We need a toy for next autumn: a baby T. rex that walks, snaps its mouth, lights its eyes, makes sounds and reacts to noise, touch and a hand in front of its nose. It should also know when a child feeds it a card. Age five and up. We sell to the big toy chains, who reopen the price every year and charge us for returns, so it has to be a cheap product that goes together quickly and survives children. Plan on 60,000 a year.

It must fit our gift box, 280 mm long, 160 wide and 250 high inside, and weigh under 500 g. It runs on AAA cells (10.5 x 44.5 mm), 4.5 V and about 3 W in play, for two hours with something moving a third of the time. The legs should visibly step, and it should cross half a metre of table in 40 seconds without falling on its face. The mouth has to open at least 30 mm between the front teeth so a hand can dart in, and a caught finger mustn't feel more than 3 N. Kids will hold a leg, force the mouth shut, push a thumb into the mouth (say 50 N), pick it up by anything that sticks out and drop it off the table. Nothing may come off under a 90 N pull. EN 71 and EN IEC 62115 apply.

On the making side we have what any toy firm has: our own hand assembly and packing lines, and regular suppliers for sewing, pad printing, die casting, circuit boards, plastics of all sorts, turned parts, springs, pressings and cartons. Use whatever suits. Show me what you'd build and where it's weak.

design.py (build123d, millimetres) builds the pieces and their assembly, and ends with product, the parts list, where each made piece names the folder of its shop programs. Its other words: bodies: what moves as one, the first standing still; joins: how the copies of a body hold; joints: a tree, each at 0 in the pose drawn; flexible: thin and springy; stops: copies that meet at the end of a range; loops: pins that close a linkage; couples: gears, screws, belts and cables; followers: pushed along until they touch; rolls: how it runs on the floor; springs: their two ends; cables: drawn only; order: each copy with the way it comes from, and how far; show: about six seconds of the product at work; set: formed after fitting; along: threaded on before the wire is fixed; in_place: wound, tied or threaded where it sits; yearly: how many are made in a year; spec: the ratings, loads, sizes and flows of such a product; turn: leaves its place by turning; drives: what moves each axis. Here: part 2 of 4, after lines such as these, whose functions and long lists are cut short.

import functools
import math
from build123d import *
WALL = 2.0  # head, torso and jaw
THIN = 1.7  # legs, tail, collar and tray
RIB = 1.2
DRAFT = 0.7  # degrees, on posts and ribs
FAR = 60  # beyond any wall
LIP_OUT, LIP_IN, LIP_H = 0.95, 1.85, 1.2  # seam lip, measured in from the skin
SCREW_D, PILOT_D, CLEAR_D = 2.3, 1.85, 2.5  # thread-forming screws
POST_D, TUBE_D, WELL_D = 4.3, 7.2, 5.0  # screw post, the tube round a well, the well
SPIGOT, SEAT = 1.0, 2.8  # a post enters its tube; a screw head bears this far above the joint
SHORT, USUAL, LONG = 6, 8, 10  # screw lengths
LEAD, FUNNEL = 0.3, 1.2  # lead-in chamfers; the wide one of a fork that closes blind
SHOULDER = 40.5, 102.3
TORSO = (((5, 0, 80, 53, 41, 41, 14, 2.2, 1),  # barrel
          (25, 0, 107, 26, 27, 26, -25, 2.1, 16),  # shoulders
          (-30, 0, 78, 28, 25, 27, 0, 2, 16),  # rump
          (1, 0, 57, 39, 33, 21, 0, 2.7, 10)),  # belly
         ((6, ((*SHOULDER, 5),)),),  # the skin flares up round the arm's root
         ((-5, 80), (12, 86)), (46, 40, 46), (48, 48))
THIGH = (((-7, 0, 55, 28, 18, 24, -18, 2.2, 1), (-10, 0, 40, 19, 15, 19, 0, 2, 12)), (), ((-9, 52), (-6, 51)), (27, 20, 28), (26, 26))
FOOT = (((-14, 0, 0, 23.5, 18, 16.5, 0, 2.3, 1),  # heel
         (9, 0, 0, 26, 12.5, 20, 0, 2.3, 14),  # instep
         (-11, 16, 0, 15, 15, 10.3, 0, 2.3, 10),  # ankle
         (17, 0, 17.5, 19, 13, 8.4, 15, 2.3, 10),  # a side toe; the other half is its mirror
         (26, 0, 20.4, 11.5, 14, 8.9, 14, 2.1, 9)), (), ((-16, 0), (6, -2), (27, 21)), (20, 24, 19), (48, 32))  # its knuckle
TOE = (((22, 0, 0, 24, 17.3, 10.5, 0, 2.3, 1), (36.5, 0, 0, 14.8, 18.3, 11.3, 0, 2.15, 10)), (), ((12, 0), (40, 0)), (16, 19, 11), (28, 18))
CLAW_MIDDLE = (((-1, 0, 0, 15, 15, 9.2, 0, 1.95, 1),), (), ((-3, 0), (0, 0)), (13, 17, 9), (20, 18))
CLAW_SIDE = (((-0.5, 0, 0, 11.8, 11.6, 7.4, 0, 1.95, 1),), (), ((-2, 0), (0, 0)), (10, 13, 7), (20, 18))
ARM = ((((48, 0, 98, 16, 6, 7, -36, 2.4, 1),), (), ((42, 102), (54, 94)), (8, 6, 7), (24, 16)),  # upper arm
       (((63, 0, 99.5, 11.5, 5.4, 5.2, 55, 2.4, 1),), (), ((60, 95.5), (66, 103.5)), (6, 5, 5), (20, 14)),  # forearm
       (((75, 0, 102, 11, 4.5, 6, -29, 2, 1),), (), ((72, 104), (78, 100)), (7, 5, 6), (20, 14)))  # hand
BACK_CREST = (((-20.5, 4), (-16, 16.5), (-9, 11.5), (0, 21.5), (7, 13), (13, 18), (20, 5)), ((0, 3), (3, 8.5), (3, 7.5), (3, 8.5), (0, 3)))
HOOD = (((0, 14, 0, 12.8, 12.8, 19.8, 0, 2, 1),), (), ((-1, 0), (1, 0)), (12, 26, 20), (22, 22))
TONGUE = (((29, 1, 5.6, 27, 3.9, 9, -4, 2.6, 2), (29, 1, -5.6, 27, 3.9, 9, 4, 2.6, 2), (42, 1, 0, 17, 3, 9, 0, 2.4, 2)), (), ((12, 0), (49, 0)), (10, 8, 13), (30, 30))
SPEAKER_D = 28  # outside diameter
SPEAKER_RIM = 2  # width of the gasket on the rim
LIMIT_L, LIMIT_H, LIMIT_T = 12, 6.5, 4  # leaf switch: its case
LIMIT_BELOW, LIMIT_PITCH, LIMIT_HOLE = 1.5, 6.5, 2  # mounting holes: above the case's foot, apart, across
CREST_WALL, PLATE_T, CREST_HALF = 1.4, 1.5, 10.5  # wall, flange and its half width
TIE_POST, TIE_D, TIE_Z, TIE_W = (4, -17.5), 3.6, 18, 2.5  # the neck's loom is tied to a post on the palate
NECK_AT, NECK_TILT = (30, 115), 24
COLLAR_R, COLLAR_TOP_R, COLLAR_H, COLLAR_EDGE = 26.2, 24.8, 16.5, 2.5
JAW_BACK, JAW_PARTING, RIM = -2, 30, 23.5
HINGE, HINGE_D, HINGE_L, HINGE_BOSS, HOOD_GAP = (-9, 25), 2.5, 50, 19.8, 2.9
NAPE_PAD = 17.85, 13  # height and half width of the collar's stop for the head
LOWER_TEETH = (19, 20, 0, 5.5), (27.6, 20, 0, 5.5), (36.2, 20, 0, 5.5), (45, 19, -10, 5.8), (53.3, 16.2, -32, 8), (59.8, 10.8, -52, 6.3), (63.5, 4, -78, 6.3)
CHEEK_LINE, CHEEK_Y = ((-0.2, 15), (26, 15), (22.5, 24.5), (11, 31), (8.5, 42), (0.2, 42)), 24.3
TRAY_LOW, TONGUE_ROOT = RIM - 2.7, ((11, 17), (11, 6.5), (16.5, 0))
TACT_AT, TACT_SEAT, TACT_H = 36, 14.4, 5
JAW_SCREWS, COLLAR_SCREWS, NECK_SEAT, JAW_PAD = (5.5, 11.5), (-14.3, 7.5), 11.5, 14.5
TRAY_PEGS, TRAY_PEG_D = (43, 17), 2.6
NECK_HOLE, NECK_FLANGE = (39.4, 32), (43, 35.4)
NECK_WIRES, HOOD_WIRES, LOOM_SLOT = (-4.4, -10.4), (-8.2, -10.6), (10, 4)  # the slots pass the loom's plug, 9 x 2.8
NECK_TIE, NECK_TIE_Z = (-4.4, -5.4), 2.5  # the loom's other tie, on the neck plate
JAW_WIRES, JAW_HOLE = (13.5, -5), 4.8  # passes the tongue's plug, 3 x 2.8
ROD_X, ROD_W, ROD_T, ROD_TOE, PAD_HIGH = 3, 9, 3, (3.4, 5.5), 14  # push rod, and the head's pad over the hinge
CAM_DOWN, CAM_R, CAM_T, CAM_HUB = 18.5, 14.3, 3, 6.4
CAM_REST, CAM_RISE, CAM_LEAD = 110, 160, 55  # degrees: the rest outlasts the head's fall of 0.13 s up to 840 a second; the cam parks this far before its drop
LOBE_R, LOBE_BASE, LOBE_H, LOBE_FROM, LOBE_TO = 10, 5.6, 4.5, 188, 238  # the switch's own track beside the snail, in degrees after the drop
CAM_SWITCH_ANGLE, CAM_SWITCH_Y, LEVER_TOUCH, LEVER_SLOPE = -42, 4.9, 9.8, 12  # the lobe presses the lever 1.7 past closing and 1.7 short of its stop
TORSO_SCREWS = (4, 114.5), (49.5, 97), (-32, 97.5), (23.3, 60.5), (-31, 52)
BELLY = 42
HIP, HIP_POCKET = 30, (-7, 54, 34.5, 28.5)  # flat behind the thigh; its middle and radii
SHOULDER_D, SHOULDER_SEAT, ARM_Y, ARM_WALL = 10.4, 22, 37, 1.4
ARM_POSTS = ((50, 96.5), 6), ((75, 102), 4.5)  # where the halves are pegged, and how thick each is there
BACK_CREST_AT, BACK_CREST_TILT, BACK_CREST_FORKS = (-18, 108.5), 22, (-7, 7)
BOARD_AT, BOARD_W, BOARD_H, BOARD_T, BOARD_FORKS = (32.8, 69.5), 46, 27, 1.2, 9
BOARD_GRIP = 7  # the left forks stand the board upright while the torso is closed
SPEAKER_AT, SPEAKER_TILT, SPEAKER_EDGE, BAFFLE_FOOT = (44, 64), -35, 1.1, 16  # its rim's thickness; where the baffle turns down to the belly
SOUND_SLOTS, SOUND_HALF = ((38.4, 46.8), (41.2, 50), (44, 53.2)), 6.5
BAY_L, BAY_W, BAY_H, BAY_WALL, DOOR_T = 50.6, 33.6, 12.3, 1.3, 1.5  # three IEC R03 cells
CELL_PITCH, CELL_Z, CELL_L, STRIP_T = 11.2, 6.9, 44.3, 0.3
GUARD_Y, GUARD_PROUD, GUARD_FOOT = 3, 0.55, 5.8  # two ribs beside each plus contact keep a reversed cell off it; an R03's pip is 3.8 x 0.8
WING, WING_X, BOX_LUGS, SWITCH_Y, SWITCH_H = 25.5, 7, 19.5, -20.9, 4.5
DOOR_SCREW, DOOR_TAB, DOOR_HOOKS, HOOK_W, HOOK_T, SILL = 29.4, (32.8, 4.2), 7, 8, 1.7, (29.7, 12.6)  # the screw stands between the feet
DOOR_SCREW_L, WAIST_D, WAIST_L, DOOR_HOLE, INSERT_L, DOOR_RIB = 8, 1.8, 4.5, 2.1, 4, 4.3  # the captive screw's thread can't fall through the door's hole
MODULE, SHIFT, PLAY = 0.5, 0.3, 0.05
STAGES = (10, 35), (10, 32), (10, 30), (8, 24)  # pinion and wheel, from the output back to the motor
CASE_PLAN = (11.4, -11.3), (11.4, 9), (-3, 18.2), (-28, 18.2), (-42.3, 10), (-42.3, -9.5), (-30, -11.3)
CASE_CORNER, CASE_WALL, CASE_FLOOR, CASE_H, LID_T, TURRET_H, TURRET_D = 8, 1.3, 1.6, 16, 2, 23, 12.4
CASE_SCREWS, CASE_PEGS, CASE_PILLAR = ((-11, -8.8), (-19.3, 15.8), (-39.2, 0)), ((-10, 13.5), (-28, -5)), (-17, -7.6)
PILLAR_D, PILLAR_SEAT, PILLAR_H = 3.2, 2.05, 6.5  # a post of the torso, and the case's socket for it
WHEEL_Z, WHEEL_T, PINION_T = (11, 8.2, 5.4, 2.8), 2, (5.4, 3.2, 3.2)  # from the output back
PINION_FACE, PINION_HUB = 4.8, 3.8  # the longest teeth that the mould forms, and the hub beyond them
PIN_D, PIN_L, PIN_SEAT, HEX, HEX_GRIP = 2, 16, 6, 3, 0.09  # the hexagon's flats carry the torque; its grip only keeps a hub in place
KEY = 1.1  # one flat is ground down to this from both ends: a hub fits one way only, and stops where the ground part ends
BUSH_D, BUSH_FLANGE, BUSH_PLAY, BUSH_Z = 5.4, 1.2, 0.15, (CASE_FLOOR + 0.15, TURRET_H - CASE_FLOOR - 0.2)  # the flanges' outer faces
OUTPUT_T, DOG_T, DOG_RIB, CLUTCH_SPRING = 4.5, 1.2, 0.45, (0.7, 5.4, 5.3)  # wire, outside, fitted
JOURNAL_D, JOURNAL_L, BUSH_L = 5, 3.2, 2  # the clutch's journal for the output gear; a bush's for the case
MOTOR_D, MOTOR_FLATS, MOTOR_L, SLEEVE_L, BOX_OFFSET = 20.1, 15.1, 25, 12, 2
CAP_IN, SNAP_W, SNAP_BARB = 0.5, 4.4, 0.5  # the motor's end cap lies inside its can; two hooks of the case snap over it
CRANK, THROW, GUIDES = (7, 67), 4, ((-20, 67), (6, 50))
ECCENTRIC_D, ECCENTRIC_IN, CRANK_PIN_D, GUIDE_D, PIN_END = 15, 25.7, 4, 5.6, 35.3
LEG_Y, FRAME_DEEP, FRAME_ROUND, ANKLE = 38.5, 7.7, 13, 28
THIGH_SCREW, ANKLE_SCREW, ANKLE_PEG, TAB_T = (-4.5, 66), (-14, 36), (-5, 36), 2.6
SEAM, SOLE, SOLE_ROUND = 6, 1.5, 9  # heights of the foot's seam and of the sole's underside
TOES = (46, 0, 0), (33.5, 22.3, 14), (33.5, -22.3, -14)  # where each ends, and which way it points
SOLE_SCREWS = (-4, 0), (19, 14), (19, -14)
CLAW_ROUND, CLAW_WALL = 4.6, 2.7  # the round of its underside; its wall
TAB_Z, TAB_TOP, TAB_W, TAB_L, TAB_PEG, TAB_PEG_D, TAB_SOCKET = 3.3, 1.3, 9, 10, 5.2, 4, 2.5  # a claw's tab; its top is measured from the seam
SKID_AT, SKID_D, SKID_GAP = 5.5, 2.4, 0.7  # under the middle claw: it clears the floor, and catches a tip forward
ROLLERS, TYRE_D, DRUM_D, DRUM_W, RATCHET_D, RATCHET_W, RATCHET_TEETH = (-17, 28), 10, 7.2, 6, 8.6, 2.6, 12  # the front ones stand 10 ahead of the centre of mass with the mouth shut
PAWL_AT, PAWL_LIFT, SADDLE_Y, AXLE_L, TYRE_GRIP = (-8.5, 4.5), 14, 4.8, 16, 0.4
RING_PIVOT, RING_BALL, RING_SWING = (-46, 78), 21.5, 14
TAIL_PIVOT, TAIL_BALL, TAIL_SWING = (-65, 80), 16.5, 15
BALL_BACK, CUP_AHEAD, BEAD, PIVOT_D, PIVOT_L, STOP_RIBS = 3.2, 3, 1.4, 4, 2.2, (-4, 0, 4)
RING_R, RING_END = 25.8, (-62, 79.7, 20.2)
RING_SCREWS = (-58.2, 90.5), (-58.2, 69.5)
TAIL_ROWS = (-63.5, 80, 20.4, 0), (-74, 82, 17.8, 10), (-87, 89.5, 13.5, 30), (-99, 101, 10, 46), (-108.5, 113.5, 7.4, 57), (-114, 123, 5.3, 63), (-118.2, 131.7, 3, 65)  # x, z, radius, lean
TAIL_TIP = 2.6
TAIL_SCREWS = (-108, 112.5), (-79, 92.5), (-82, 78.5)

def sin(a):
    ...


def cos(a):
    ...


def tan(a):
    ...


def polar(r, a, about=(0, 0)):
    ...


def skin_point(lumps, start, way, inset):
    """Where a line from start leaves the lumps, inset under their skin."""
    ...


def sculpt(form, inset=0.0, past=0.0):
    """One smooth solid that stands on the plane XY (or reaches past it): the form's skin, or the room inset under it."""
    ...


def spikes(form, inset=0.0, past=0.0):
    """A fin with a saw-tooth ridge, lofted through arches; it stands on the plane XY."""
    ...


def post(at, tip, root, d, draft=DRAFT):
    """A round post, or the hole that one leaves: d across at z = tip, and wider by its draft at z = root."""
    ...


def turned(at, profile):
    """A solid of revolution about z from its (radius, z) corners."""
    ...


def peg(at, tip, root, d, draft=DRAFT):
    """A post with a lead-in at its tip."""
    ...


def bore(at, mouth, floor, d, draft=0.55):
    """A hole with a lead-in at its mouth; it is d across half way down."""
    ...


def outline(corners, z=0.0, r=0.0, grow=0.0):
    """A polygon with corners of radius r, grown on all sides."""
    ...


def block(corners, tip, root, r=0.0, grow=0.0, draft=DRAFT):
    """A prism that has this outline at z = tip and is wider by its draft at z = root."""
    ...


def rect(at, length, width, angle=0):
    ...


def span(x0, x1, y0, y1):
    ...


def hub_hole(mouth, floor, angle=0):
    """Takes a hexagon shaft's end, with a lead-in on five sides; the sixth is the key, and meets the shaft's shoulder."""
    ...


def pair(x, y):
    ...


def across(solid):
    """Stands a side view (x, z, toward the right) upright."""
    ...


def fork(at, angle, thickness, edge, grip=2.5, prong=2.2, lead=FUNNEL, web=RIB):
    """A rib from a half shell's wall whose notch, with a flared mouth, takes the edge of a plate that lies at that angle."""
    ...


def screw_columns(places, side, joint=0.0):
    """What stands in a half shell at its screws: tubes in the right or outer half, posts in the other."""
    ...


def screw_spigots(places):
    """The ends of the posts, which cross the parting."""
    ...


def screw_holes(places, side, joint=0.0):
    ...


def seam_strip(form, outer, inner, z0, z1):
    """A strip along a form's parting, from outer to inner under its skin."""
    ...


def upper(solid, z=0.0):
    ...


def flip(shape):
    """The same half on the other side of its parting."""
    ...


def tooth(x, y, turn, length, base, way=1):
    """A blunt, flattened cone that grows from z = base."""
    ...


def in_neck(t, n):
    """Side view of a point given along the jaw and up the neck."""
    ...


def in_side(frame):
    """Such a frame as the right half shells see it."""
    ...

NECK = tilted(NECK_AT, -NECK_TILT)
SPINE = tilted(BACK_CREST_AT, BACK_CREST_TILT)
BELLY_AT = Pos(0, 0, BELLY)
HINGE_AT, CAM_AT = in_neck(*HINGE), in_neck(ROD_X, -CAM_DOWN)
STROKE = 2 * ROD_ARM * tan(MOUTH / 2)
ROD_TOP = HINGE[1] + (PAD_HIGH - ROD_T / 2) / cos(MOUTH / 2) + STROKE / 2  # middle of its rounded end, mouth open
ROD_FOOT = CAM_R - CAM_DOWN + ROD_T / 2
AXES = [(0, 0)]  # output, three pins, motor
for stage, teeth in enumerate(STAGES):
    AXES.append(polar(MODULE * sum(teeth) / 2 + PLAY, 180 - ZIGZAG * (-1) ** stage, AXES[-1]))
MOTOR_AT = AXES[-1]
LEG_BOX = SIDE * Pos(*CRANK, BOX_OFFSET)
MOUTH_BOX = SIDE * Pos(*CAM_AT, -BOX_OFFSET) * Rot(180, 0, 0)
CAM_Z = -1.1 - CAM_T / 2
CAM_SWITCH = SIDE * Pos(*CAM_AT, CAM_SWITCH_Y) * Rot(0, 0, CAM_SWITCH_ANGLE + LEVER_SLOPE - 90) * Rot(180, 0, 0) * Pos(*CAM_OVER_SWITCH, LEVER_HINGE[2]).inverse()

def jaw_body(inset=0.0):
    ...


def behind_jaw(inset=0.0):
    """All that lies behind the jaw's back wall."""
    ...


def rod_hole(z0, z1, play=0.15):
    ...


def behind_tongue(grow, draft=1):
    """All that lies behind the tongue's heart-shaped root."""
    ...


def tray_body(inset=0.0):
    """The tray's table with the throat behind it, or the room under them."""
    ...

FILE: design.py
def cheek_plate(s):
    plate = block(span(-5, 30, s * (CHEEK_Y - 3.7), s * (CHEEK_Y - 0.3)), 43, 10)
    plate = (plate & across(block(CHEEK_LINE, -FAR, FAR, 3, draft=0))).solid()
    return upper(plate.fillet(1.2, plate.faces().sort_by(SortBy.AREA)[-2:].sort_by(Axis.Y)[-1 if s > 0 else 0].edges()), TRAY_LOW)


def tongue_window():
    middle = TACT_AT, 0, 0
    edge = [skin_point(TONGUE[0], middle, (cos(a), 0, sin(a)), -0.3) for a in range(0, 360, 6)]
    return Solid.extrude(Face(Wire([Edge.make_spline([(p[0], p[2], 18) for p in edge], periodic=True)])), (0, 0, 14)) - behind_tongue(0.1, -1)


def make_tooth_tray():
    with BuildPart() as tray:
        add(tray_body())
        add([cheek_plate(1), cheek_plate(-1)])
        add(tray_body(THIN).cut(*[post(p, JAW_PAD, FAR, POST_D - 0.05) for p in pair(*JAW_SCREWS)]), mode=Mode.SUBTRACT)
        add([tooth(x, s * y, s * turn, length, RIM) for x, y, turn, length in LOWER_TEETH for s in (1, -1)])
        add([post(p, JAW_PAD, TRAY_LOW, POST_D - 0.2) for p in pair(*JAW_SCREWS)] + [peg(p, RIM - THIN - 3, RIM - 1, TRAY_PEG_D, 0) for p in pair(*TRAY_PEGS)])
        add([tongue_window(), rod_hole(RIM + 10, TRAY_LOW - 1, 0.4), *[bore(p, JAW_PAD, JAW_PAD + 6.5, PILOT_D) for p in pair(*JAW_SCREWS)]], mode=Mode.SUBTRACT)
    return tray.part


def hood(inset=0.0):
    return sculpt(HOOD, inset).moved(Pos(HINGE[0], 0, HINGE[1] - HOOD[0][0][1]))


def collar_body(inset=0.0):
    neck = Solid.make_cone(COLLAR_R - inset, COLLAR_TOP_R - inset, COLLAR_H - inset + bool(inset), Plane((0, 0, -bool(inset))))
    return neck.fillet(COLLAR_EDGE - inset, [neck.edges().sort_by(Axis.Z)[-1]]) + hood(inset)


def jaw_seat(grow=0.0):
    """What the jaw takes from the collar."""
    return (jaw_body(-0.15 - grow) + block(span(-20, 20, -23.5, 23.5), RIM, FAR, draft=0)) - behind_jaw(-0.15 - grow)


def collar_window(grow=0.0):
    """The top is open under the jaw."""
    return post((0, 0), COLLAR_H + 1, 5, 2 * (COLLAR_TOP_R - COLLAR_EDGE + grow)) - behind_jaw(-0.2 - grow)


def hood_slot(grow=0.0):
    """The loom leaves over the hinge pin, ahead of the head's screw tube and beside the heel."""
    return block(rect(HOOD_WIRES, *LOOM_SLOT, 90), HINGE[1] + 3, FAR, 1, grow)


def make_collar():
    back_wall = block(span(JAW_BACK - THIN, FAR, -FAR, FAR), COLLAR_H - THIN - 0.1, FAR)
    pin_pads = [block(rect((HINGE[0], s * 18.8), 6, 6), HINGE[1] - 3, FAR) for s in (1, -1)]
    nape = post((0, 0), NAPE_PAD[0], COLLAR_H - COLLAR_EDGE, 2 * COLLAR_TOP_R - 0.2) & block(span(-FAR, HINGE[0], -NAPE_PAD[1], NAPE_PAD[1]), COLLAR_H + 3, 0)
    with BuildPart() as collar:
        add([collar_body(), nape])
        add(collar_body(THIN).cut(back_wall, *pin_pads, *[post(p, NECK_SEAT, FAR, POST_D) for p in pair(*COLLAR_SCREWS)]), mode=Mode.SUBTRACT)
        add(jaw_seat(), mode=Mode.SUBTRACT)
        add([collar_window(), across(post(HINGE, -FAR, FAR, HINGE_D - 0.03, 0)), hood_slot(),
             *[bore(p, NECK_SEAT, NECK_SEAT + 7.2, PILOT_D) for p in pair(*COLLAR_SCREWS)]], mode=Mode.SUBTRACT)
    return collar.part


def neck_hole(grow, z0, z1):
    """The torso's neck opening; its ends are pointed for draft."""
    x, y = NECK_HOLE[0] / 2, NECK_HOLE[1] / 2
    return block([(x, 0), (x - 0.4, y), (0.4 - x, y), (-x, 0), (0.4 - x, -y), (x - 0.4, -y)], z0, z1, 7, grow, 0)


def make_neck_plate():
    """Carries collar and jaw, and guides the push rod. The torso's rim lies between its flange and the collar."""
    cups, low = pair(*JAW_SCREWS) + pair(*COLLAR_SCREWS), -WALL - 0.25 - PLATE_T
    with BuildPart() as plate:
        add(block(rect((0, 0), *NECK_FLANGE), low, low + PLATE_T, 11, draft=0))
        add(neck_hole(-0.15, low + PLATE_T, 0))
        add([post(p, NECK_SEAT, 0, TUBE_D) for p in cups] + [block(rect((ROD_X, 0), ROD_T, ROD_W), NECK_SEAT - 1.5, 0, 0.3, 1.35), peg(NECK_TIE, NECK_TIE_Z + TIE_W + 2, 0, TIE_D - 0.06, 0.55)])
        add(neck_hole(-1.6, low - 1, -PLATE_T).cut(block(span(-FAR, COLLAR_SCREWS[0] - 1.5, -FAR, FAR), low - 2, 1, draft=0), *[post(p, 1, low - 2, TUBE_D + 0.2) for p in cups]), mode=Mode.SUBTRACT)
        add([post(p, NECK_SEAT - PLATE_T, low - 1, WELL_D) for p in cups] + [post(p, 0, FAR, CLEAR_D, 0) for p in cups]
            + [rod_hole(NECK_SEAT, low - 1, 0.1), block(rect(NECK_WIRES, *LOOM_SLOT), low - 1, 1, 1, draft=0), post(JAW_WIRES, low - 1, 1, JAW_HOLE, 0)], mode=Mode.SUBTRACT)
    return plate.part


def make_push_rod():
    """Its narrow toe passes the gearbox and rides on the cam."""
    with BuildPart() as rod:
        with BuildSketch(Plane.XZ):
            with Locations((0, (ROD_TOP + ROD_FOOT) / 2)):
                SlotCenterToCenter(ROD_TOP - ROD_FOOT, ROD_T, rotation=90)
        extrude(amount=ROD_W / 2, both=True)
        with Locations((0, (ROD_W + ROD_TOE[0]) / 2, ROD_FOOT), (0, -(ROD_W + ROD_TOE[0]) / 2, ROD_FOOT)):
            Box(2 * ROD_T, ROD_W, 2 * ROD_TOE[1], mode=Mode.SUBTRACT)
    return rod.part


# ---------------------------------------------------------------- torso
def ball(pivot, radius, inset, past):
    """The ball end on which the next piece of the tail swings; it is open behind."""
    whole = Solid.make_sphere(radius - inset, Plane((*pivot, 0), z_dir=(1, 0, 0), x_dir=(0, 0, -1)))
    return upper(whole - block(span(-200, pivot[0] - BALL_BACK - inset, 0, 200), -5, FAR, draft=0.6), -past)


def swing_room(pivot, swing, inset):
    """What the rim of the next piece of the tail sweeps."""
    return block(span(-FAR, CUP_AHEAD + 0.6 + inset, -FAR, FAR), -FAR, FAR, draft=0).moved(Pos(*pivot) * Rot(0, swing, 0))


def pivot_pins(pivot, d, r0, r1):
    """Two rounds on an upright pivot, one above and one below."""
    return [Solid.make_cylinder(d / 2, r1 - r0, Plane((pivot[0], pivot[1] + s * r0, 0), z_dir=(0, s, 0), x_dir=(0, 0, -1))) for s in (1, -1)]


def pivot_pegs(pivot, radius):
    return [upper(pin) for pin in pivot_pins(pivot, PIVOT_D, radius - 1, radius + PIVOT_L)]


def pivot_bosses(pivot, radius):
    """Pads in a cup, above and below its ball."""
    return [block(rect((pivot[0], pivot[1] + s * (radius + 4.15)), PIVOT_D + 2.8, 8), 0, FAR / 4, draft=0.55) for s in (1, -1)]


def mouth_of_cup(pivot, radius):
    return Solid.make_cylinder(radius - 0.2, 4, Plane((pivot[0] + CUP_AHEAD - BEAD - 0.3, pivot[1], 0), z_dir=(1, 0, 0), x_dir=(0, 0, -1)))


def pivot_sockets(pivot, radius):
    return pivot_pins(pivot, PIVOT_D + 0.3, radius - 1, radius + PIVOT_L + 0.2)


def hip_pocket(inset=0.0):
    x, z, rx, rz = HIP_POCKET
    rims = [Wire([Edge.make_ellipse(rx + inset + more, rz + inset + more, Plane((x, z, h)))]) for h, more in ((HIP - inset, -1.5), (HIP + 20, 2.5))]
    return Solid.make_loft(rims, ruled=True)


@functools.cache
def torso_body(inset=0.0, past=0.0):
    neck = block(span(-FAR, FAR, -FAR, FAR), -inset, FAR, draft=0).moved(in_side(NECK) * Rot(DRAFT, 0, 0))
    belly = block(span(-FAR, FAR, 0, BELLY + inset - 0.1), -5, FAR, draft=0.6)
    return sculpt(TORSO, inset, past).cut(neck, belly, swing_room(RING_PIVOT, RING_SWING, inset), hip_pocket(inset)) + ball(RING_PIVOT, RING_BALL, inset * 0.9, past)


def belly_window(grow):
    """Outline of the cell box's flange: the door's tab in front, a wing for the switch at the side, the sill for the hooks behind."""
    x, y = BAY_L / 2 + BAY_WALL + grow, BAY_W / 2 + BAY_WALL + grow
    (tab, tab_y), (sill, sill_y) = ((u + grow, v + grow) for u, v in (DOOR_TAB, SILL))
    wing = (BOX_LUGS - 3, y), (BOX_LUGS - 3.5, y + 3), (WING_X, WING + grow)
    half = [(tab, tab_y), (x + 0.25, tab_y), (x, y), *wing, *[(-u, v) for u, v in wing[::-1]], (-x, y), (-x - 0.15, sill_y), (-sill, sill_y)]
    return [(tab + 0.1, 0), *half, (-sill - 0.15, 0), *[(u, -v) for u, v in half[::-1]]]


def on_box(box, p):
    """Side view of a point of a gearbox."""
    q = (in_side(box) * Pos(*p)).position
    return q.X, q.Y


def switch_pins():
    return [on_box(CAM_SWITCH, (s * LIMIT_PITCH / 2, 0)) for s in (1, -1)]


def sound_slots(grow=0.0):
    return [block(rect(p, 6, 2, -41), SOUND_HALF + grow, -3, 0, grow) for p in SOUND_SLOTS]


def on_speaker(along, ahead):
    """Side view of a point given up the loudspeaker's face and ahead of it."""
    return polar(along, SPEAKER_TILT + 90, polar(ahead, SPEAKER_TILT, SPEAKER_AT))


def speaker_seat():
    """A groove for the loudspeaker's rim, and a baffle before it that shuts the cone and the sound slots off from the rest of the torso."""
    r, clear = SPEAKER_D / 2, SPEAKER_D / 2 - SPEAKER_RIM
    def walls(inset, back):
        foot = on_speaker(-BAFFLE_FOOT + inset * 0.3, back)
        return [on_speaker(r + 1.6 - 2 * inset, back), foot, (foot[0], BELLY), (FAR, BELLY), on_speaker(r + 1.6 - 2 * inset, 12)]
    lid = block([on_speaker(*p) for p in span(-r - 1.6, r + 1.6, -SPEAKER_EDGE - 1.6, 1)], 0, FAR, draft=0.55)
    groove = [on_speaker(*p) for p in span(-r - 0.05, r + 0.05, -SPEAKER_EDGE - 0.03, 0.03)]
    groove = Solid.make_loft([outline(groove, z, 0, grow) for z, grow in ((r + 0.05, 0), (0.6, r * tan(0.55)), (-0.1, 0.8))], ruled=True)
    face = Plane((*SPEAKER_AT, 0), x_dir=(0, 0, -1), z_dir=(cos(SPEAKER_TILT), sin(SPEAKER_TILT), 0))
    return (block(walls(0, 0.2), 0, FAR, draft=0.55) + lid).cut(
        groove, block(walls(RIB, RIB + 0.4), clear + 0.3, -1, draft=0.55), Solid.make_cylinder(clear, 3, face.offset(-0.5)),
        block([on_speaker(*p) for p in span(-clear - 0.3, clear + 0.3, -5, -0.6)], clear + 0.3, -1, draft=0.55))


def shoulder_peg(tip, root, grow=0.0):
    """Round, with a flat that keeps the arm from turning."""
    return post(SHOULDER, tip, root, SHOULDER_D + 2 * grow) - block(rect((SHOULDER[0] - SHOULDER_D / 2 - 4.3 - grow, SHOULDER[1]), 10, 20), tip - math.copysign(1, root - tip), root + math.copysign(1, root - tip), draft=-DRAFT)


def torso_half(side):
    """Each half takes the lid of one gearbox and the motor of the other."""
    lid, motor = (LEG_BOX, MOUTH_BOX)[::side]
    pegs, lid_face = [on_box(lid, p) for p in CASE_PEGS], BOX_OFFSET + CASE_H + LID_T
    motor_end = MOTOR_L - BOX_OFFSET + 0.05
    inside = screw_columns(TORSO_SCREWS, side) + [post(p, lid_face, FAR, 5.4) for p in pegs]
    inside += [post(CRANK, ECCENTRIC_IN + 0.5, FAR, ECCENTRIC_D + 3), post(SHOULDER, SHOULDER_SEAT - 1.6, FAR, SHOULDER_D + 3), *[post(p, HIP - WALL - 0.7, FAR, GUIDE_D) for p in GUIDES],
               post(on_box(motor, MOTOR_AT), motor_end, FAR, 9.4) - post(on_box(motor, MOTOR_AT), FAR, 0, 6.2, 0.55), peg(on_box(motor, CASE_PILLAR), PILLAR_SEAT + 0.05 - BOX_OFFSET, FAR, PILLAR_D), speaker_seat()]
    inside += [fork(polar(PLATE_T / 2, BACK_CREST_TILT + 90, polar(x, BACK_CREST_TILT, BACK_CREST_AT)), BACK_CREST_TILT, PLATE_T, CREST_HALF - 1.4, lead=1) for x in BACK_CREST_FORKS]
    inside += [fork((BOARD_AT[0] - BOARD_T / 2, BOARD_AT[1] + s * BOARD_FORKS), 90, BOARD_T, BOARD_W / 2 - 1.4, *((2.8, 2.4, 1.5) if side > 0 else (BOARD_GRIP, 2.2, 0.8, 1.5))) for s in (1, -1)]
    inside += [block(rect((s * BOX_LUGS, BELLY + WALL + 4.5), RIB, 5), BAY_W / 2 + BAY_WALL + 0.6, FAR) for s in (1, -1)]
    switch_face = CAM_SWITCH_Y - LIMIT_T / 2
    if side < 0:
        inside += [post(p, 0, FAR, 3.4) for p in switch_pins()]
    else:  # these keep the cam switch, the cam and the power switch in their places
        inside += [post(on_box(CAM_SWITCH, (0, 1.8)), switch_face + LIMIT_T + 0.05, FAR, 3), post(CAM_AT, 0.4 - BOX_OFFSET - CAM_SHAFT[0], FAR, 3.8, 0.55)]
        inside += [block(rect((s * 3.1, BELLY + DOOR_T + SWITCH_H + 3.1), RIB, 6), -SWITCH_Y - 1.5, FAR, draft=0.55) for s in (1, -1)]
    with BuildPart() as half:
        add(torso_body())
        add(torso_body(WALL, 2).cut(*inside), mode=Mode.SUBTRACT)
        add([*[peg(p, PIN_END, HIP, GUIDE_D) for p in GUIDES], *pivot_pegs(RING_PIVOT, RING_BALL)])
        keep = block([(-38, BELLY + 5), (FAR + 5, BELLY + 5), (FAR + 5, in_neck(28, -4)[1]), in_neck(28, -4), in_neck(-50, -4), (-38, 125)], -5, 5, draft=0)
        if side > 0:
            add(seam_strip(TORSO, LIP_OUT - 0.1, WALL + 0.4, -1, LIP_H + 0.1) & keep, mode=Mode.SUBTRACT)
        else:
            add([*(seam_strip(TORSO, LIP_OUT, LIP_IN, -LIP_H, 0) & keep).solids(), *screw_spigots(TORSO_SCREWS),
                 *[part for p in switch_pins() for part in (post(p, -switch_face, 0, 3.4, 0), peg(p, 0.3 - switch_face - LIMIT_T, -switch_face, LIMIT_HOLE - 0.1, 0))]])
        add(spikes(BACK_CREST, -0.15).moved(in_side(SPINE)), mode=Mode.SUBTRACT)
        add([neck_hole(0, -WALL - 1, 2).moved(in_side(NECK)), block(belly_window(0.15), -1, WALL + 1.2, draft=0).moved(in_side(BELLY_AT)), *sound_slots(),
             post(CRANK, 20, FAR, ECCENTRIC_D + 0.25, 0.55), *[bore(p, PIN_END, PIN_END - SHORT - 0.6, PILOT_D) for p in GUIDES], shoulder_peg(SHOULDER_SEAT, FAR, 0.22),
             *[bore(p, lid_face, lid_face + 4.2, 3.15) for p in pegs], *screw_holes(TORSO_SCREWS, side)], mode=Mode.SUBTRACT)
    return half.part


def make_torso_right():
    return torso_half(1)


def make_torso_left():
    return flip(torso_half(-1))


# ---------------------------------------------------------------- arms
@functools.cache
def arm_body(inset=0.0, past=0.0):
    upper_arm, forearm, hand = (sculpt(form, inset, past) for form in ARM)
    return upper_arm + forearm + hand


def make_arm_outer_right():
    with BuildPart() as half:
        add(arm_body())
        add(arm_body(ARM_WALL, 1).cut(*[post(p, 0, 10, 3.8) for p, _ in ARM_POSTS]), mode=Mode.SUBTRACT)
        add([bore(p, 0, high - ARM_WALL - 0.3, 1.95) for p, high in ARM_POSTS], mode=Mode.SUBTRACT)
    return half.part


def make_arm_outer_left():
    return flip(make_arm_outer_right())


STUB = ARM_Y - SHOULDER_SEAT


def make_arm_inner_left():
    with BuildPart() as half:
        add(arm_body())
        add(shoulder_peg(STUB, 1))
        add(arm_body(ARM_WALL, 1) + shoulder_peg(STUB - 1.5, -1, -1.3), mode=Mode.SUBTRACT)
        add([peg(p, -2, high - ARM_WALL + 0.4, 1.8) for p, high in ARM_POSTS])
    return half.part


def make_arm_inner_right():
    return flip(make_arm_inner_left())


# ---------------------------------------------------------------- legs
def flattened(form, height):
    """The same outline with a shallower skin."""
    return (tuple((x, 0, z, rx, height, *rest) for x, _, z, rx, _, *rest in form[0]), (), form[2], (form[3][0], height, form[3][2]), form[4])


def ankle_cut(inset):
    return block(span(-FAR, FAR, 0, ANKLE + inset), -5, FAR, draft=0.6)


def thigh_body(inset=0.0, past=0.0):
    return sculpt(THIGH, inset, past) - ankle_cut(inset)


def frame_body(inset=0.0, past=0.0):
    return sculpt(flattened(THIGH, FRAME_ROUND), inset, past).split(Plane.XY.offset(FRAME_DEEP - inset), Keep.BOTTOM) - ankle_cut(inset)


def tab_slot():
    return block(span(ANKLE_SCREW[0] - 5.3, ANKLE_PEG[0] + 5.3, ANKLE - 2, ANKLE + 4), TAB_T / 2 + 0.15, -1)


def make_thigh_right():
    with BuildPart() as shell:
        add(thigh_body())
        add(thigh_body(THIN, 1).cut(*screw_columns([THIGH_SCREW], 1), *screw_columns([ANKLE_SCREW], 1, TAB_T / 2 + 0.1)), mode=Mode.SUBTRACT)
        add([tab_slot(), *screw_holes([THIGH_SCREW], 1), *screw_holes([ANKLE_SCREW], 1, TAB_T / 2 + 0.1)], mode=Mode.SUBTRACT)
    return shell.part


def make_thigh_left():
    return flip(make_thigh_right())


BEARING_TOP = LEG_Y - PIN_END + 0.25


def leg_slots(grow, tip, root, draft=DRAFT):
    """Two level slots for the torso's pegs and an upright one for the crank pin."""
    ways = [*[(p, GUIDE_D, 0) for p in GUIDES], (CRANK, CRANK_PIN_D, 90)]
    return [block(rect(p, d + 2 * THROW + 0.6, d + 0.3, turn), tip, root, d / 2, grow, draft) for p, d, turn in ways]


def make_leg_frame_left():
    """Inner half of the thigh. The crank slides it fore and aft on the torso's pegs, so that the foot stays flat on its rollers."""
    with BuildPart() as frame:
        add([frame_body(), leg_slots(1.1, FRAME_DEEP, 1)[-1]])
        add(frame_body(THIN, 1).cut(*leg_slots(1.3, BEARING_TOP, FRAME_DEEP)), mode=Mode.SUBTRACT)
        add([peg(THIGH_SCREW, -SPIGOT, FRAME_DEEP - 1, POST_D), peg(ANKLE_SCREW, -SPIGOT - TAB_T / 2 - 0.1, FRAME_DEEP - 1, POST_D), peg(ANKLE_PEG, -TAB_T / 2, FRAME_DEEP - 1, POST_D)])
        add([*leg_slots(0, BEARING_TOP - 0.1, FRAME_DEEP + 1), tab_slot(), bore(ANKLE_PEG, -TAB_T / 2, FRAME_DEEP - THIN, PILOT_D),
             *screw_holes([THIGH_SCREW], -1), *screw_holes([ANKLE_SCREW], -1, TAB_T / 2 + 0.1)], mode=Mode.SUBTRACT)
    return frame.part


def make_leg_frame_right():
    return flip(make_leg_frame_left())


def toe_end(k, inset):
    x, y, turn = TOES[k]
    return block(rect(polar(10 - inset, turn, (x, y)), 20, 24, turn), -2, 30)


def foot_body(inset=0.0, past=0.0, forms=(FOOT, TOE), high=ANKLE - SEAM - 0.1):
    half = (sculpt(forms[0], inset, past) - toe_end(1, inset)).split(Plane.ZX, Keep.TOP)
    whole = half.fuse(half.mirror(Plane.ZX), glue=True) + (sculpt(forms[1], inset, past) - toe_end(0, inset))
    return whole.split(Plane.XY.offset(high - inset), Keep.BOTTOM)


def sole_body(inset=0.0, past=0.0):
    return foot_body(inset, past, [flattened(form, SOLE_ROUND) for form in (FOOT, TOE)], SEAM - SOLE)


AXLE_Z, PAWL_Z = TYRE_D / 2 - SEAM, TYRE_D / 2 + PAWL_AT[1] - SEAM  # over the seam


def ankle_holes():
    return [across(post((x, z - SEAM), -FAR, FAR, POST_D + 0.2, 0)) for x, z in (ANKLE_SCREW, ANKLE_PEG)]

def make_foot():
    ribs = [block(rect((x, s * (SADDLE_Y + (2.2 if x > 0 else 6.2))), 1.3, 4 if x > 0 else 12), AXLE_Z + PIN_D / 2, FAR, draft=0.55) for x in ROLLERS for s in (1, -1)]
    ribs += [block(rect((x + PAWL_AT[0], s * (SADDLE_Y + 0.9)), 4, RIB), PAWL_Z + 1.25, FAR) for x in ROLLERS for s in (1, -1)]
    ribs += [block(span(x + PAWL_AT[0] + 4, x + PAWL_AT[0] + 4 + RIB, -SADDLE_Y, SADDLE_Y), PAWL_Z + (4 + RIB) * tan(PAWL_LIFT) + 1.3, FAR) for x in ROLLERS]  # keep the pawls from flipping over
    ribs += [block(span(-TAB_PEG - 3.4, 2, -3.4, 3.4), TAB_TOP + 0.05, FAR, 3).moved(place) for place in CLAWS]  # they clamp the claws' tabs, and take the tips of the sole's pegs
    with BuildPart() as foot:
        add(foot_body())
        add(foot_body(THIN, 1).cut(*ribs, *[post(p, 0.5, FAR, POST_D) for p in SOLE_SCREWS]), mode=Mode.SUBTRACT)
        add(block(span(ANKLE_SCREW[0] - 4.8, ANKLE_PEG[0] + 4.8, -TAB_T / 2 + 0.15, TAB_T / 2 - 0.15), ANKLE_SCREW[1] - SEAM + 4.5, ANKLE - SEAM - 1, draft=0.6))
        add([*ankle_holes(), *[bore(p, 0.5, 7.7, PILOT_D) for p in SOLE_SCREWS]], mode=Mode.SUBTRACT)
        add([cut.moved(place) for place, (_, y, _) in zip(CLAWS, TOES) for cut in (claw_tab(0.2, TAB_TOP + 0.05), bore((-TAB_PEG, 0), TAB_TOP + 0.05, 10.5 if y else 14.5, TAB_PEG_D + 0.1))], mode=Mode.SUBTRACT)
    return foot.part


def claw_tab(grow, top, draft=0):
    return block(span(-TAB_L, 1, -TAB_W / 2, TAB_W / 2), top, TAB_Z - SEAM, 0, grow, draft)


CLAWS = [Pos(x, y) * Rot(0, 0, turn) for x, y, turn in TOES]


def sole_windows():
    return [block(rect((x, 0), TYRE_D + 1, 2 * SADDLE_Y - 0.4), -2, -FAR / 5, draft=DRAFT) for x in ROLLERS]


def make_sole():
    """Its z = 0 is the seam."""
    inside = [block(rect((x, s * (SADDLE_Y + 2.3)), 4.6, 4.6), AXLE_Z + PIN_D / 2 - 0.05, -SEAM) for x in ROLLERS for s in (1, -1)]
    inside += [block(rect((x + PAWL_AT[0], s * (SADDLE_Y + 0.9)), 5, 1.6), PAWL_Z + 1.2, -SEAM) for x in ROLLERS for s in (1, -1)]
    inside += [post(p, 0.5, -SEAM, TUBE_D) for p in SOLE_SCREWS] + [peg((-TAB_PEG, 0), TAB_TOP + TAB_SOCKET, -SEAM, TAB_PEG_D - 0.05, 0.55).moved(place) for place in CLAWS]
    with BuildPart() as sole:
        add(flip(sole_body()))
        add(flip(sole_body(THIN, 1)), mode=Mode.SUBTRACT)
        add([claw_tab(0.2, 1).moved(place) for place in CLAWS], mode=Mode.SUBTRACT)
        add([upper(part, SOLE - SEAM + 1.4) for part in inside])
        add([*sole_windows(), *[block(rect((x, 0), PIN_D + 0.03, AXLE_L + 0.4), AXLE_Z - PIN_D / 2, 5, draft=0) for x in ROLLERS],
             *[block(rect((x + PAWL_AT[0], 0), 2.25, AXLE_L), PAWL_Z - 1.05, 8, draft=0) for x in ROLLERS],
             *[h for p in SOLE_SCREWS for h in (post(p, 0.5 - PLATE_T, -8, WELL_D), post(p, -8, 1, CLEAR_D, 0))]], mode=Mode.SUBTRACT)
    return sole.part


def claw_body(form, inset=0.0, past=0.0):
    return sculpt(form, inset, past) - block(span(-30, 0.1 + inset / 2, -20, 20), -4, 30, draft=0.6)


def claw(form, skid):
    """A peg of the sole passes through its tab into the toe, which clamps the tab and is cemented to it."""
    with BuildPart() as nail:
        add([claw_body(form), upper(flip(claw_body(flattened(form, CLAW_ROUND), 0.1)), TAB_Z - SEAM), claw_tab(0, TAB_TOP, DRAFT)])
        add(claw_body(form, CLAW_WALL, SEAM - TAB_Z + 0.1), mode=Mode.SUBTRACT)
        add(bore((-TAB_PEG, 0), TAB_Z - SEAM, TAB_TOP + 1, TAB_PEG_D + 0.25, 0), mode=Mode.SUBTRACT)
        if skid:
            add(block(span(0.8, SKID_AT, -RIB / 2, RIB / 2), TAB_Z - SEAM + LEAD, form[0][0][4] - CLAW_WALL))
            add(peg((SKID_AT, 0), SKID_GAP - SEAM, form[0][0][4] - CLAW_WALL - 0.6, SKID_D))
    return nail.part


def make_middle_claw():
    return claw(CLAW_MIDDLE, True)


def make_side_claw():
    return claw(CLAW_SIDE, False)


# ---------------------------------------------------------------- tail
def stop_face(radius, swing, off):
    """How far behind its pivot a ball's open edge comes at full swing, and how far out, this far above the ball's middle."""
    edge = math.sqrt(radius ** 2 - BALL_BACK ** 2 - off ** 2)
    back = BALL_BACK - (edge + 5) * tan(0.6)
    return back * cos(swing) + edge * sin(swing) + 0.03, edge * cos(swing) - back * sin(swing)


def bead(pivot, radius):
    return upper(Solid.make_torus(radius - 0.2, BEAD, Plane((pivot[0] + CUP_AHEAD - BEAD, pivot[1], 0), z_dir=(1, 0, 0), x_dir=(0, 0, -1))))


def stop_ribs(pivot, radius, swing):
    """They meet the ball's open edge at the end of the swing."""
    faces = [(off, *stop_face(radius, swing, max(abs(off) - 0.8, 0))) for off in STOP_RIBS]
    return [block(rect((pivot[0] - reach - 1.6, pivot[1] + off), 3.15, 1.6), out - 2.5, FAR) for off, reach, out in faces]


def ring_body(inset=0.0, past=0.0):
    (x0, z0), (x1, z1, r1) = RING_PIVOT, RING_END
    rims = (x0 + CUP_AHEAD - BEAD + 0.1 * bool(inset), z0, RING_R), (x1 - 2, z1, r1 - 0.6)
    cup = Solid.make_loft([Wire([Edge.make_circle(r - inset, Plane((x, z, 0), z_dir=(1, 0, 0), x_dir=(0, 0, -1)))]) for x, z, r in rims], ruled=True)
    cup = upper(cup, -past) - swing_room(TAIL_PIVOT, TAIL_SWING, inset)
    return (cup if inset else cup + bead(RING_PIVOT, RING_R)) + ball(TAIL_PIVOT, TAIL_BALL, inset, past)


def ring_half(side):
    with BuildPart() as half:
        add(ring_body())
        add(ring_body(THIN, 1).cut(*stop_ribs(RING_PIVOT, RING_BALL, RING_SWING), *pivot_bosses(RING_PIVOT, RING_BALL), *screw_columns(RING_SCREWS, side)), mode=Mode.SUBTRACT)
        add([pad & mouth_of_cup(RING_PIVOT, RING_R) for pad in pivot_bosses(RING_PIVOT, RING_BALL)] + pivot_pegs(TAIL_PIVOT, TAIL_BALL) + (screw_spigots(RING_SCREWS) if side < 0 else []))
        add(pivot_sockets(RING_PIVOT, RING_BALL) + screw_holes(RING_SCREWS, side), mode=Mode.SUBTRACT)
    return half.part


def make_ring_right():
    return ring_half(1)


def make_ring_left():
    return flip(ring_half(-1))


def tail_body(inset=0.0, past=0.0):
    rows = [(TAIL_ROWS[0][0] + 2 * inset, *TAIL_ROWS[0][1:]), *TAIL_ROWS[1:-1 if inset else None]]
    tube = Solid.make_loft([Wire([Edge.make_circle(r - inset, Plane((x, z, 0), z_dir=(cos(180 - lean), sin(180 - lean), 0), x_dir=(0, 0, -1)))]) for x, z, r, lean in rows])
    if inset:
        return upper(tube, -past)
    return upper(tube.fillet(TAIL_TIP, tube.faces().sort_by(SortBy.AREA)[0].edges())) + bead(TAIL_PIVOT, TAIL_ROWS[0][2])


def tail_half(side):
    with BuildPart() as half:
        add(tail_body())
        add(tail_body(THIN, 1).cut(*stop_ribs(TAIL_PIVOT, TAIL_BALL, TAIL_SWING), *pivot_bosses(TAIL_PIVOT, TAIL_BALL), *screw_columns(TAIL_SCREWS, side)), mode=Mode.SUBTRACT)
        add([pad & mouth_of_cup(TAIL_PIVOT, TAIL_ROWS[0][2]) for pad in pivot_bosses(TAIL_PIVOT, TAIL_BALL)] + (screw_spigots(TAIL_SCREWS) if side < 0 else []))
        add(pivot_sockets(TAIL_PIVOT, TAIL_BALL) + screw_holes(TAIL_SCREWS, side), mode=Mode.SUBTRACT)
    return half.part


def make_tail_right():
    return tail_half(1)


def make_tail_left():
    return flip(tail_half(-1))


# ---------------------------------------------------------------- gearbox
def gear_outline(teeth):
    """Involute teeth, 20 degrees, with full round roots; pinions are shifted out and wheels in. One tooth points along x."""
    shift = SHIFT if teeth < 17 else -SHIFT
    pitch = MODULE * teeth / 2
    base, tip, root = pitch * cos(20), pitch + {8: 0.55, 10: 0.58}.get(teeth, 0.38), pitch - (1.3 - shift) * MODULE
    involute = lambda r: math.degrees(math.tan(a := math.acos(min(base / r, 1))) - a)
    half = lambda r: math.degrees((MODULE * (math.pi / 2 + 2 * shift * tan(20)) - 0.02) / 2 / pitch) + involute(pitch) - involute(r)
    start, low, step, edges = max(base, root + 0.28), root + 0.22, 360 / teeth, []
    for k in range(teeth):
        a = step * k
        rise, fall = ([polar(r, a + s * half(r)) for r in (start, (start + tip) / 2, tip)] for s in (-1, 1))
        feet = [polar(low, a + turn) for turn in (-half(start), half(start), step - half(start))]
        edges += [Edge.make_line(feet[0], rise[0]), Edge.make_three_point_arc(*rise), Edge.make_line(rise[2], fall[2]),
                  Edge.make_three_point_arc(*fall[::-1]), Edge.make_line(fall[0], feet[1]), Edge.make_three_point_arc(feet[1], polar(root, a + step / 2), feet[2])]
    return Face(Wire(edges))


def compound_gear(stage):
    with BuildPart() as gear:
        extrude(gear_outline(STAGES[stage][1]), WHEEL_T, dir=(0, 0, 1))
        extrude(gear_outline(STAGES[stage - 1][0]).moved(Pos(0, 0, WHEEL_T)), min(PINION_T[stage - 1], PINION_FACE), dir=(0, 0, 1))
        if stage == 1:  # the teeth start at the wheel, so that the output gear can slide off the clutch's ribs; a plain hub goes on to the lid
            add(post((0, 0), WHEEL_T + PINION_T[0], WHEEL_T + PINION_FACE, PINION_HUB))
        add(bore((0, 0), 0, FAR, PIN_D + 0.1, 0), mode=Mode.SUBTRACT)
    return gear.part


def make_first_gear():
    return compound_gear(3)


def make_second_gear():
    return compound_gear(2)


def make_third_gear():
    return compound_gear(1)


def clutch_teeth(z, grow=0.0):
    """Six ribs with 45 degree flanks, pointing down from z. Against 16 N of spring they slip at about 0.11 N m."""
    half = 0.3 + DOG_RIB + 0.3
    rib = Solid.extrude(Face(outline([(-half, 0.3), (-0.3, -DOG_RIB), (0.3, -DOG_RIB), (half, 0.3)], 0, 0, grow)), (0, 0, 2.2 + 2 * grow))
    return [rib.moved(Rot(0, 0, 60 * k) * Pos(0, 4.5 + grow, z) * Rot(90, 0, 0)) for k in range(6)]


OUTPUT_TOP = WHEEL_Z[0] + OUTPUT_T
SPRING_Z = BUSH_Z[0] + BUSH_FLANGE


def make_output_gear():
    """Turns and slides on the clutch's journal; the spring under its hub holds its grooves on the clutch's ribs. At the slip its teeth bear 25 MPa."""
    with BuildPart() as gear:
        extrude(gear_outline(STAGES[0][1]).moved(Pos(0, 0, WHEEL_Z[0])), OUTPUT_T, dir=(0, 0, 1))
        add(post((0, 0), SPRING_Z + CLUTCH_SPRING[2], WHEEL_Z[0], BUSH_D))
        add(post((0, 0), OUTPUT_TOP - 2.3, WHEEL_Z[0] - 1, 12.6) - post((0, 0), WHEEL_Z[0] - 2, OUTPUT_TOP, 8.4), mode=Mode.SUBTRACT)  # leaves hub, web and rim
        add([post((0, 0), 0, FAR, HEX / cos(30) + 0.3, 0), bore((0, 0), OUTPUT_TOP, OUTPUT_TOP - JOURNAL_L - 0.2, JOURNAL_D + 0.12), *clutch_teeth(OUTPUT_TOP, 0.02)], mode=Mode.SUBTRACT)
    return gear.part


def make_clutch():
    """Pressed on to the shaft's shoulder, which sets the spring's length; the upper bush stops on its hub."""
    top = BUSH_Z[1] - BUSH_FLANGE - OUTPUT_TOP
    with BuildPart() as clutch:
        add([post((0, 0), 0, DOG_T, 9.2, 0), post((0, 0), top, DOG_T, 6.4), post((0, 0), -JOURNAL_L, 0, JOURNAL_D - 0.03, 0.55), *clutch_teeth(0)])
        add([hub_hole(-JOURNAL_L, 2), post((0, 0), 2, top + 1, HEX / cos(30) + 0.2)], mode=Mode.SUBTRACT)
    return clutch.part


def make_bush():
    """Round journal for the hexagon shaft, with a flange for thrust and for the clutch spring. It goes on flange first."""
    with BuildPart() as bush:
        add([post((0, 0), 0, BUSH_FLANGE, 8.6, 0), post((0, 0), -BUSH_L, 0, BUSH_D, 0)])
        chamfer(bush.edges().sort_by(Axis.Z)[0], LEAD)
        add(hub_hole(BUSH_FLANGE, -BUSH_L - 1), mode=Mode.SUBTRACT)
    return bush.part


def motor_outline(z, grow=0.0):
    r, flat = MOTOR_D / 2 + grow, MOTOR_FLATS / 2 + grow
    x = math.sqrt(r * r - flat * flat)
    return Wire([Edge.make_three_point_arc((x, -flat, z), (r, 0, z), (x, flat, z)), Edge.make_line((x, flat, z), (-x, flat, z)),
                 Edge.make_three_point_arc((-x, flat, z), (-r, 0, z), (-x, -flat, z)), Edge.make_line((-x, -flat, z), (x, -flat, z))])


def case_body(inset=0.0):
    return block(CASE_PLAN, CASE_FLOOR * inset / CASE_WALL, CASE_H + inset, CASE_CORNER, -inset - 0.15)


def snap_window(s, grow=0.0):
    """The room under a motor hook's barb, which goes on through the floor."""
    inner, outer = MOTOR_FLATS / 2 - CAP_IN - SNAP_BARB - 0.1, MOTOR_FLATS / 2 + 0.08
    return block(span(-SNAP_W / 2 - 0.3, SNAP_W / 2 + 0.3, s * inner, s * outer), -MOTOR_L - 0.05 - grow, CASE_FLOOR + 1, 0, grow, 0.55).moved(Pos(*MOTOR_AT))


def snap_hook(s):
    """A finger along the motor's flat; the can bends it out by 1 mm, a strain of 1.1%."""
    flat, barb, end = MOTOR_FLATS / 2, MOTOR_FLATS / 2 - CAP_IN - SNAP_BARB, -MOTOR_L - 0.05
    steps = (end - 2.2, flat + 0.4), (end - 0.4, barb), (end, barb), (0, barb)
    rims = [outline(span(-SNAP_W / 2, SNAP_W / 2, s * inner, s * (flat + 1.3)), z, 0, (z - end) * tan(0.55)) for z, inner in steps]
    return Solid.make_loft(rims, ruled=True).moved(Pos(*MOTOR_AT))


def make_gear_case():
    sleeve, seat = (Solid.make_loft([motor_outline(0, a), motor_outline(-SLEEVE_L, b)], ruled=True).moved(Pos(*MOTOR_AT)) for a, b in ((1.45, 1.3), (0.03, 0.17)))
    with BuildPart() as case:
        add(case_body())
        add(case_body(CASE_WALL), mode=Mode.SUBTRACT)
        add([sleeve - seat, snap_hook(1), snap_hook(-1), post(CASE_PILLAR, -PILLAR_H, 0, PILLAR_D + 2.6), *[post(p, CASE_H, 1, POST_D) for p in CASE_SCREWS],
             *[post(p, z - 0.15, 1, 3.9) for p, z in zip(AXES[1:4], WHEEL_Z[1:])]])
        add([bore((0, 0), CASE_FLOOR, -1, BUSH_D + BUSH_PLAY, 0), post(MOTOR_AT, -1, 3, 6.2, 0), *[bore(p, z - 0.15, 1, PIN_D - 0.03, 0) for p, z in zip(AXES[1:4], WHEEL_Z[1:])],
             post(AXES[1], PIN_SEAT, CASE_H, PIN_D + 0.4, 0), snap_window(1), snap_window(-1), bore(CASE_PILLAR, -PILLAR_H, -PILLAR_SEAT, PILLAR_D + 0.25),
             *[bore(p, CASE_H, CASE_H - 7, PILOT_D) for p in CASE_SCREWS]], mode=Mode.SUBTRACT)
    return case.part


def turret(inset=0.0):
    return post((0, 0), TURRET_H - inset, CASE_H - inset, TURRET_D - 1.7 * inset)


def make_gear_lid():
    top, bosses = CASE_H + LID_T, [(p, z + WHEEL_T + t + 0.15) for p, z, t in zip(AXES[1:4], WHEEL_Z[1:], PINION_T)]
    with BuildPart() as lid:
        add(block(CASE_PLAN, CASE_H, top, CASE_CORNER, draft=0))
        add([turret(), *[peg(p, top + 4, top, 2.9) for p in CASE_PEGS], *[post(p, z, CASE_H, 3.9) for p, z in bosses]])
        add([turret(CASE_FLOOR), bore((0, 0), TURRET_H - CASE_FLOOR, FAR, BUSH_D + BUSH_PLAY, 0), *[bore(p, z, PIN_L + 1.1, PIN_D + 0.08) for p, z in bosses],
             *[post(p, 0, FAR, CLEAR_D, 0) for p in CASE_SCREWS]], mode=Mode.SUBTRACT)
        split(bisect_by=Plane((CASE_PLAN[4][0] + 0.9, 0, top), z_dir=(cos(35), 0, -sin(35))))  # a bevel clears the rump's wall
    return lid.part


LEG_SHAFT_L, SHAFT_TIP = 57.5, 0.45  # the tip's chamfer, measured on the corners
LEG_SHAFT, CAM_SHAFT = (-LEG_SHAFT_L / 2 - BOX_OFFSET, LEG_SHAFT_L / 2 - BOX_OFFSET), (CAM_Z - CAM_T / 2 - 0.5, TURRET_H + 0.4)  # their ends along the gearbox
SHOULDERS = SPRING_Z, OUTPUT_TOP - JOURNAL_L  # for the lower bush and for the clutch


def shaft_profile(ends):
    r = HEX / 2 / cos(30) + 0.02
    return [(r - SHAFT_TIP, ends[0]), (r, ends[0] + SHAFT_TIP), (r, ends[1] - SHAFT_TIP), (r - SHAFT_TIP, ends[1])]


def hex_shaft(ends):
    """Both ground flats lie on one face, so that two like eccentrics can only stand 180 degrees apart."""
    with BuildPart() as shaft:
        with BuildSketch(Plane.XY.offset(ends[0])):
            RegularPolygon(HEX / 2, 6, major_radius=False)
        extrude(amount=ends[1] - ends[0])
        add(turned((0, 0), shaft_profile(ends)), mode=Mode.INTERSECT)
        add([block(span(-HEX, HEX, KEY, HEX), shoulder, past, draft=0) for shoulder, past in zip(SHOULDERS, (-FAR, FAR))], mode=Mode.SUBTRACT)
    return shaft.part


def make_leg_shaft():
    return hex_shaft(LEG_SHAFT)


def make_cam_shaft():
    return hex_shaft(CAM_SHAFT)


def make_eccentric():
    """Runs in the hip's bore, where the leg shuts it in; its pin drives the leg. z is measured from the robot's middle."""
    face, web = LEG_Y - FRAME_DEEP - 0.25, LEG_SHAFT_L / 2 + 0.05
    with BuildPart() as eccentric:
        add([post((0, 0), ECCENTRIC_IN, face, ECCENTRIC_D, 0.55), peg((THROW, 0), PIN_END - 0.5, face, CRANK_PIN_D)])
        add(post((0, 0), web, 20, ECCENTRIC_D - 2.8).cut(post((0, 0), 19, face, 6.2)), mode=Mode.SUBTRACT)
        add(hub_hole(ECCENTRIC_IN, web), mode=Mode.SUBTRACT)
    return eccentric.part


def cam_outline(z, grow=0.0):
    """Snail: a rest while the head falls, an even rise, a dwell that holds the mouth open, and the drop. The drop lies on x."""
    low, high, dwell = CAM_R - STROKE + grow, CAM_R + grow, 360 - CAM_REST - CAM_RISE
    ease = lambda f: f - math.sin(2 * math.pi * f) / 18
    step = [(math.sqrt(r * r - grow * grow), -grow, z) for r in (high, low)]
    rise = [(*polar(low + STROKE * ease(k / 16), -CAM_REST - CAM_RISE * k / 16), z) for k in range(17)]
    return Wire([Edge.make_line(*step), Edge.make_three_point_arc(step[1], (*polar(low, -CAM_REST * 0.8), z), rise[0]), Edge.make_spline(rise),
                 Edge.make_three_point_arc(rise[-1], (*polar(high, dwell / 2), z), step[0])])


def lobe_outline(z, grow=0.0):
    """It closes the switch just after the rod has come onto the dwell; the braked motor then stops within 25 of the dwell's 90 degrees."""
    nose, base, flank = LOBE_R + grow, LOBE_BASE + grow, math.degrees(math.acos((LOBE_BASE + grow) / (LOBE_R + grow)))
    middle = -(LOBE_FROM + LOBE_TO) / 2
    top = [(*polar(nose, a), z) for a in (-LOBE_FROM, middle, -LOBE_TO)]
    back = [(*polar(base, a), z) for a in (-LOBE_TO - flank, middle + 180, -LOBE_FROM + flank)]
    return Wire([Edge.make_three_point_arc(*top), Edge.make_line(top[2], back[0]), Edge.make_three_point_arc(*back), Edge.make_line(back[2], top[0])])


CAM_TURN = NECK_TILT - 90 - CAM_LEAD  # where the drop stands with the mouth open


def make_cam():
    """Its hub stops on the lower bush."""
    face, mouth, lean = -CAM_T / 2, BUSH_Z[0] - BUSH_L - CAM_Z, LOBE_H * tan(0.55)
    with BuildPart() as cam:
        extrude(Face(cam_outline(face)), CAM_T, dir=(0, 0, 1))
        add(Solid.make_loft([lobe_outline(face, lean / 2), lobe_outline(face - LOBE_H, -lean / 2)], ruled=True))
        add(Solid.make_loft([lobe_outline(face, -1.4 - lean), lobe_outline(face - LOBE_H, -1.4)], ruled=True), mode=Mode.SUBTRACT)
        add(post((0, 0), CAM_SHAFT[0] - CAM_Z, mouth, CAM_HUB, 0))
        add(hub_hole(mouth, -2 * CAM_T, -CAM_TURN), mode=Mode.SUBTRACT)
    return cam.part


# ---------------------------------------------------------------- rollers
ROLLER_W = DRUM_W + RATCHET_W
RATCHET_DEEP = 0.9


def make_roller():
    teeth = [p for k in range(RATCHET_TEETH) for a in [90 - 360 * k / RATCHET_TEETH] for p in (polar(RATCHET_D / 2 - RATCHET_DEEP, a), polar(RATCHET_D / 2, a), polar(RATCHET_D / 2, a - 4))]
    with BuildPart() as roller:
        add(post((0, 0), ROLLER_W / 2, ROLLER_W / 2 - DRUM_W, DRUM_D - 0.06, 0.55))
        add(block(teeth, -ROLLER_W / 2, RATCHET_W - ROLLER_W / 2, draft=0))
        add(bore((0, 0), ROLLER_W / 2, -ROLLER_W / 2, PIN_D + 0.2), mode=Mode.SUBTRACT)
    return roller.part


def make_tyre():
    with BuildPart() as tyre:
        Cylinder(TYRE_D / 2, DRUM_W - 0.6)
        fillet(tyre.edges().filter_by(GeomType.CIRCLE), 0.4)
        Cylinder((DRUM_D - TYRE_GRIP) / 2, FAR, mode=Mode.SUBTRACT)
    return tyre.part


PAWL_T = 2


def make_pawl():
    """Lies on the ratchet by its weight: the roller runs forward and locks backward."""
    tip = -PAWL_AT[0] - 0.25, RATCHET_D / 2 - RATCHET_DEEP - PAWL_AT[1] + 0.07
    with BuildPart() as pawl:
        add(block([(0, -0.9), (5.6, -0.1), (tip[0] - 0.5, tip[1] + 0.32), tip, (tip[0], 1.3), (0, 1.2)], 0.3 - ROLLER_W / 2, 0.3 - ROLLER_W / 2 + PAWL_T, draft=0))
        for s in (1, -1):
            add([post((0, 0), s * (SADDLE_Y - 0.2), 1.3 - ROLLER_W / 2, 3.2), post((0, 0), s * (SADDLE_Y + 1.7), 0, 2, 0)])
    return pawl.part


# ---------------------------------------------------------------- cell box
CONTACT_H, CONTACT_TOP, LEAF = 8.6, BAY_H - 0.1, (0.4, 4, BAY_L - 2 * STRIP_T - CELL_L)  # cell spring: wire, outside, fitted; it bears within an IEC 60086 R03's minus flat, 4.3 across at least
CONTACT_W, BRIDGE_W, CONTACT_ROUND, TAG_W, TAG_L = 10, 21.2, 0.5, 3.2, 3.6
TAG_BED = BAY_H + BAY_WALL - STRIP_T - 0.05  # a tag lies flush in the top of the box
TAG_RISE = TAG_BED + 0.02 - CONTACT_TOP
TAG_FLAT = TAG_RISE - STRIP_T + 0.75 * math.pi * STRIP_T + TAG_L - 2 * STRIP_T  # before it is bent over
CONTACTS = [(s, y * s * CELL_PITCH) for y in (-1, 0.5) for s in (1, -1)]  # which end, and y: the two end contacts, then the two bridges
MINUS_ENDS = (-1, CELL_PITCH), (1, 0), (-1, -CELL_PITCH)
GUARD_SLOT, GUARD_FLOOR = RIB + 0.4, GUARD_FOOT - 0.2 - CONTACT_TOP + CONTACT_H / 2  # a contact's slots for the ribs
INSERT_TOP = WAIST_L + INSERT_L


def bay(inset=0.0):
    """The cell box's hump; with inset BAY_WALL, the bay."""
    return block(rect((0, 0), BAY_L, BAY_W), BAY_H + BAY_WALL - inset, -bool(inset), 0.3, BAY_WALL - inset - 0.15 * (not inset), 0.55)


def door_outline(grow):
    x, y, tab, tab_y = BAY_L / 2 - 0.1 + grow, BAY_W / 2 - 0.1 + grow, DOOR_TAB[0] - 0.1 + 4 * grow, DOOR_TAB[1] - 0.1 + grow
    return [(x, -y), (x, -tab_y), (tab, -tab_y), (tab, tab_y), (x, tab_y), (x, y), (-x, y), (-x, -y)]


def hook_notches():
    return [block(rect((-BAY_L / 2 - BAY_WALL / 2, s * DOOR_HOOKS), BAY_WALL + 0.6, HOOK_W + 0.6), DOOR_T + 2.4, -1) for s in (1, -1)]
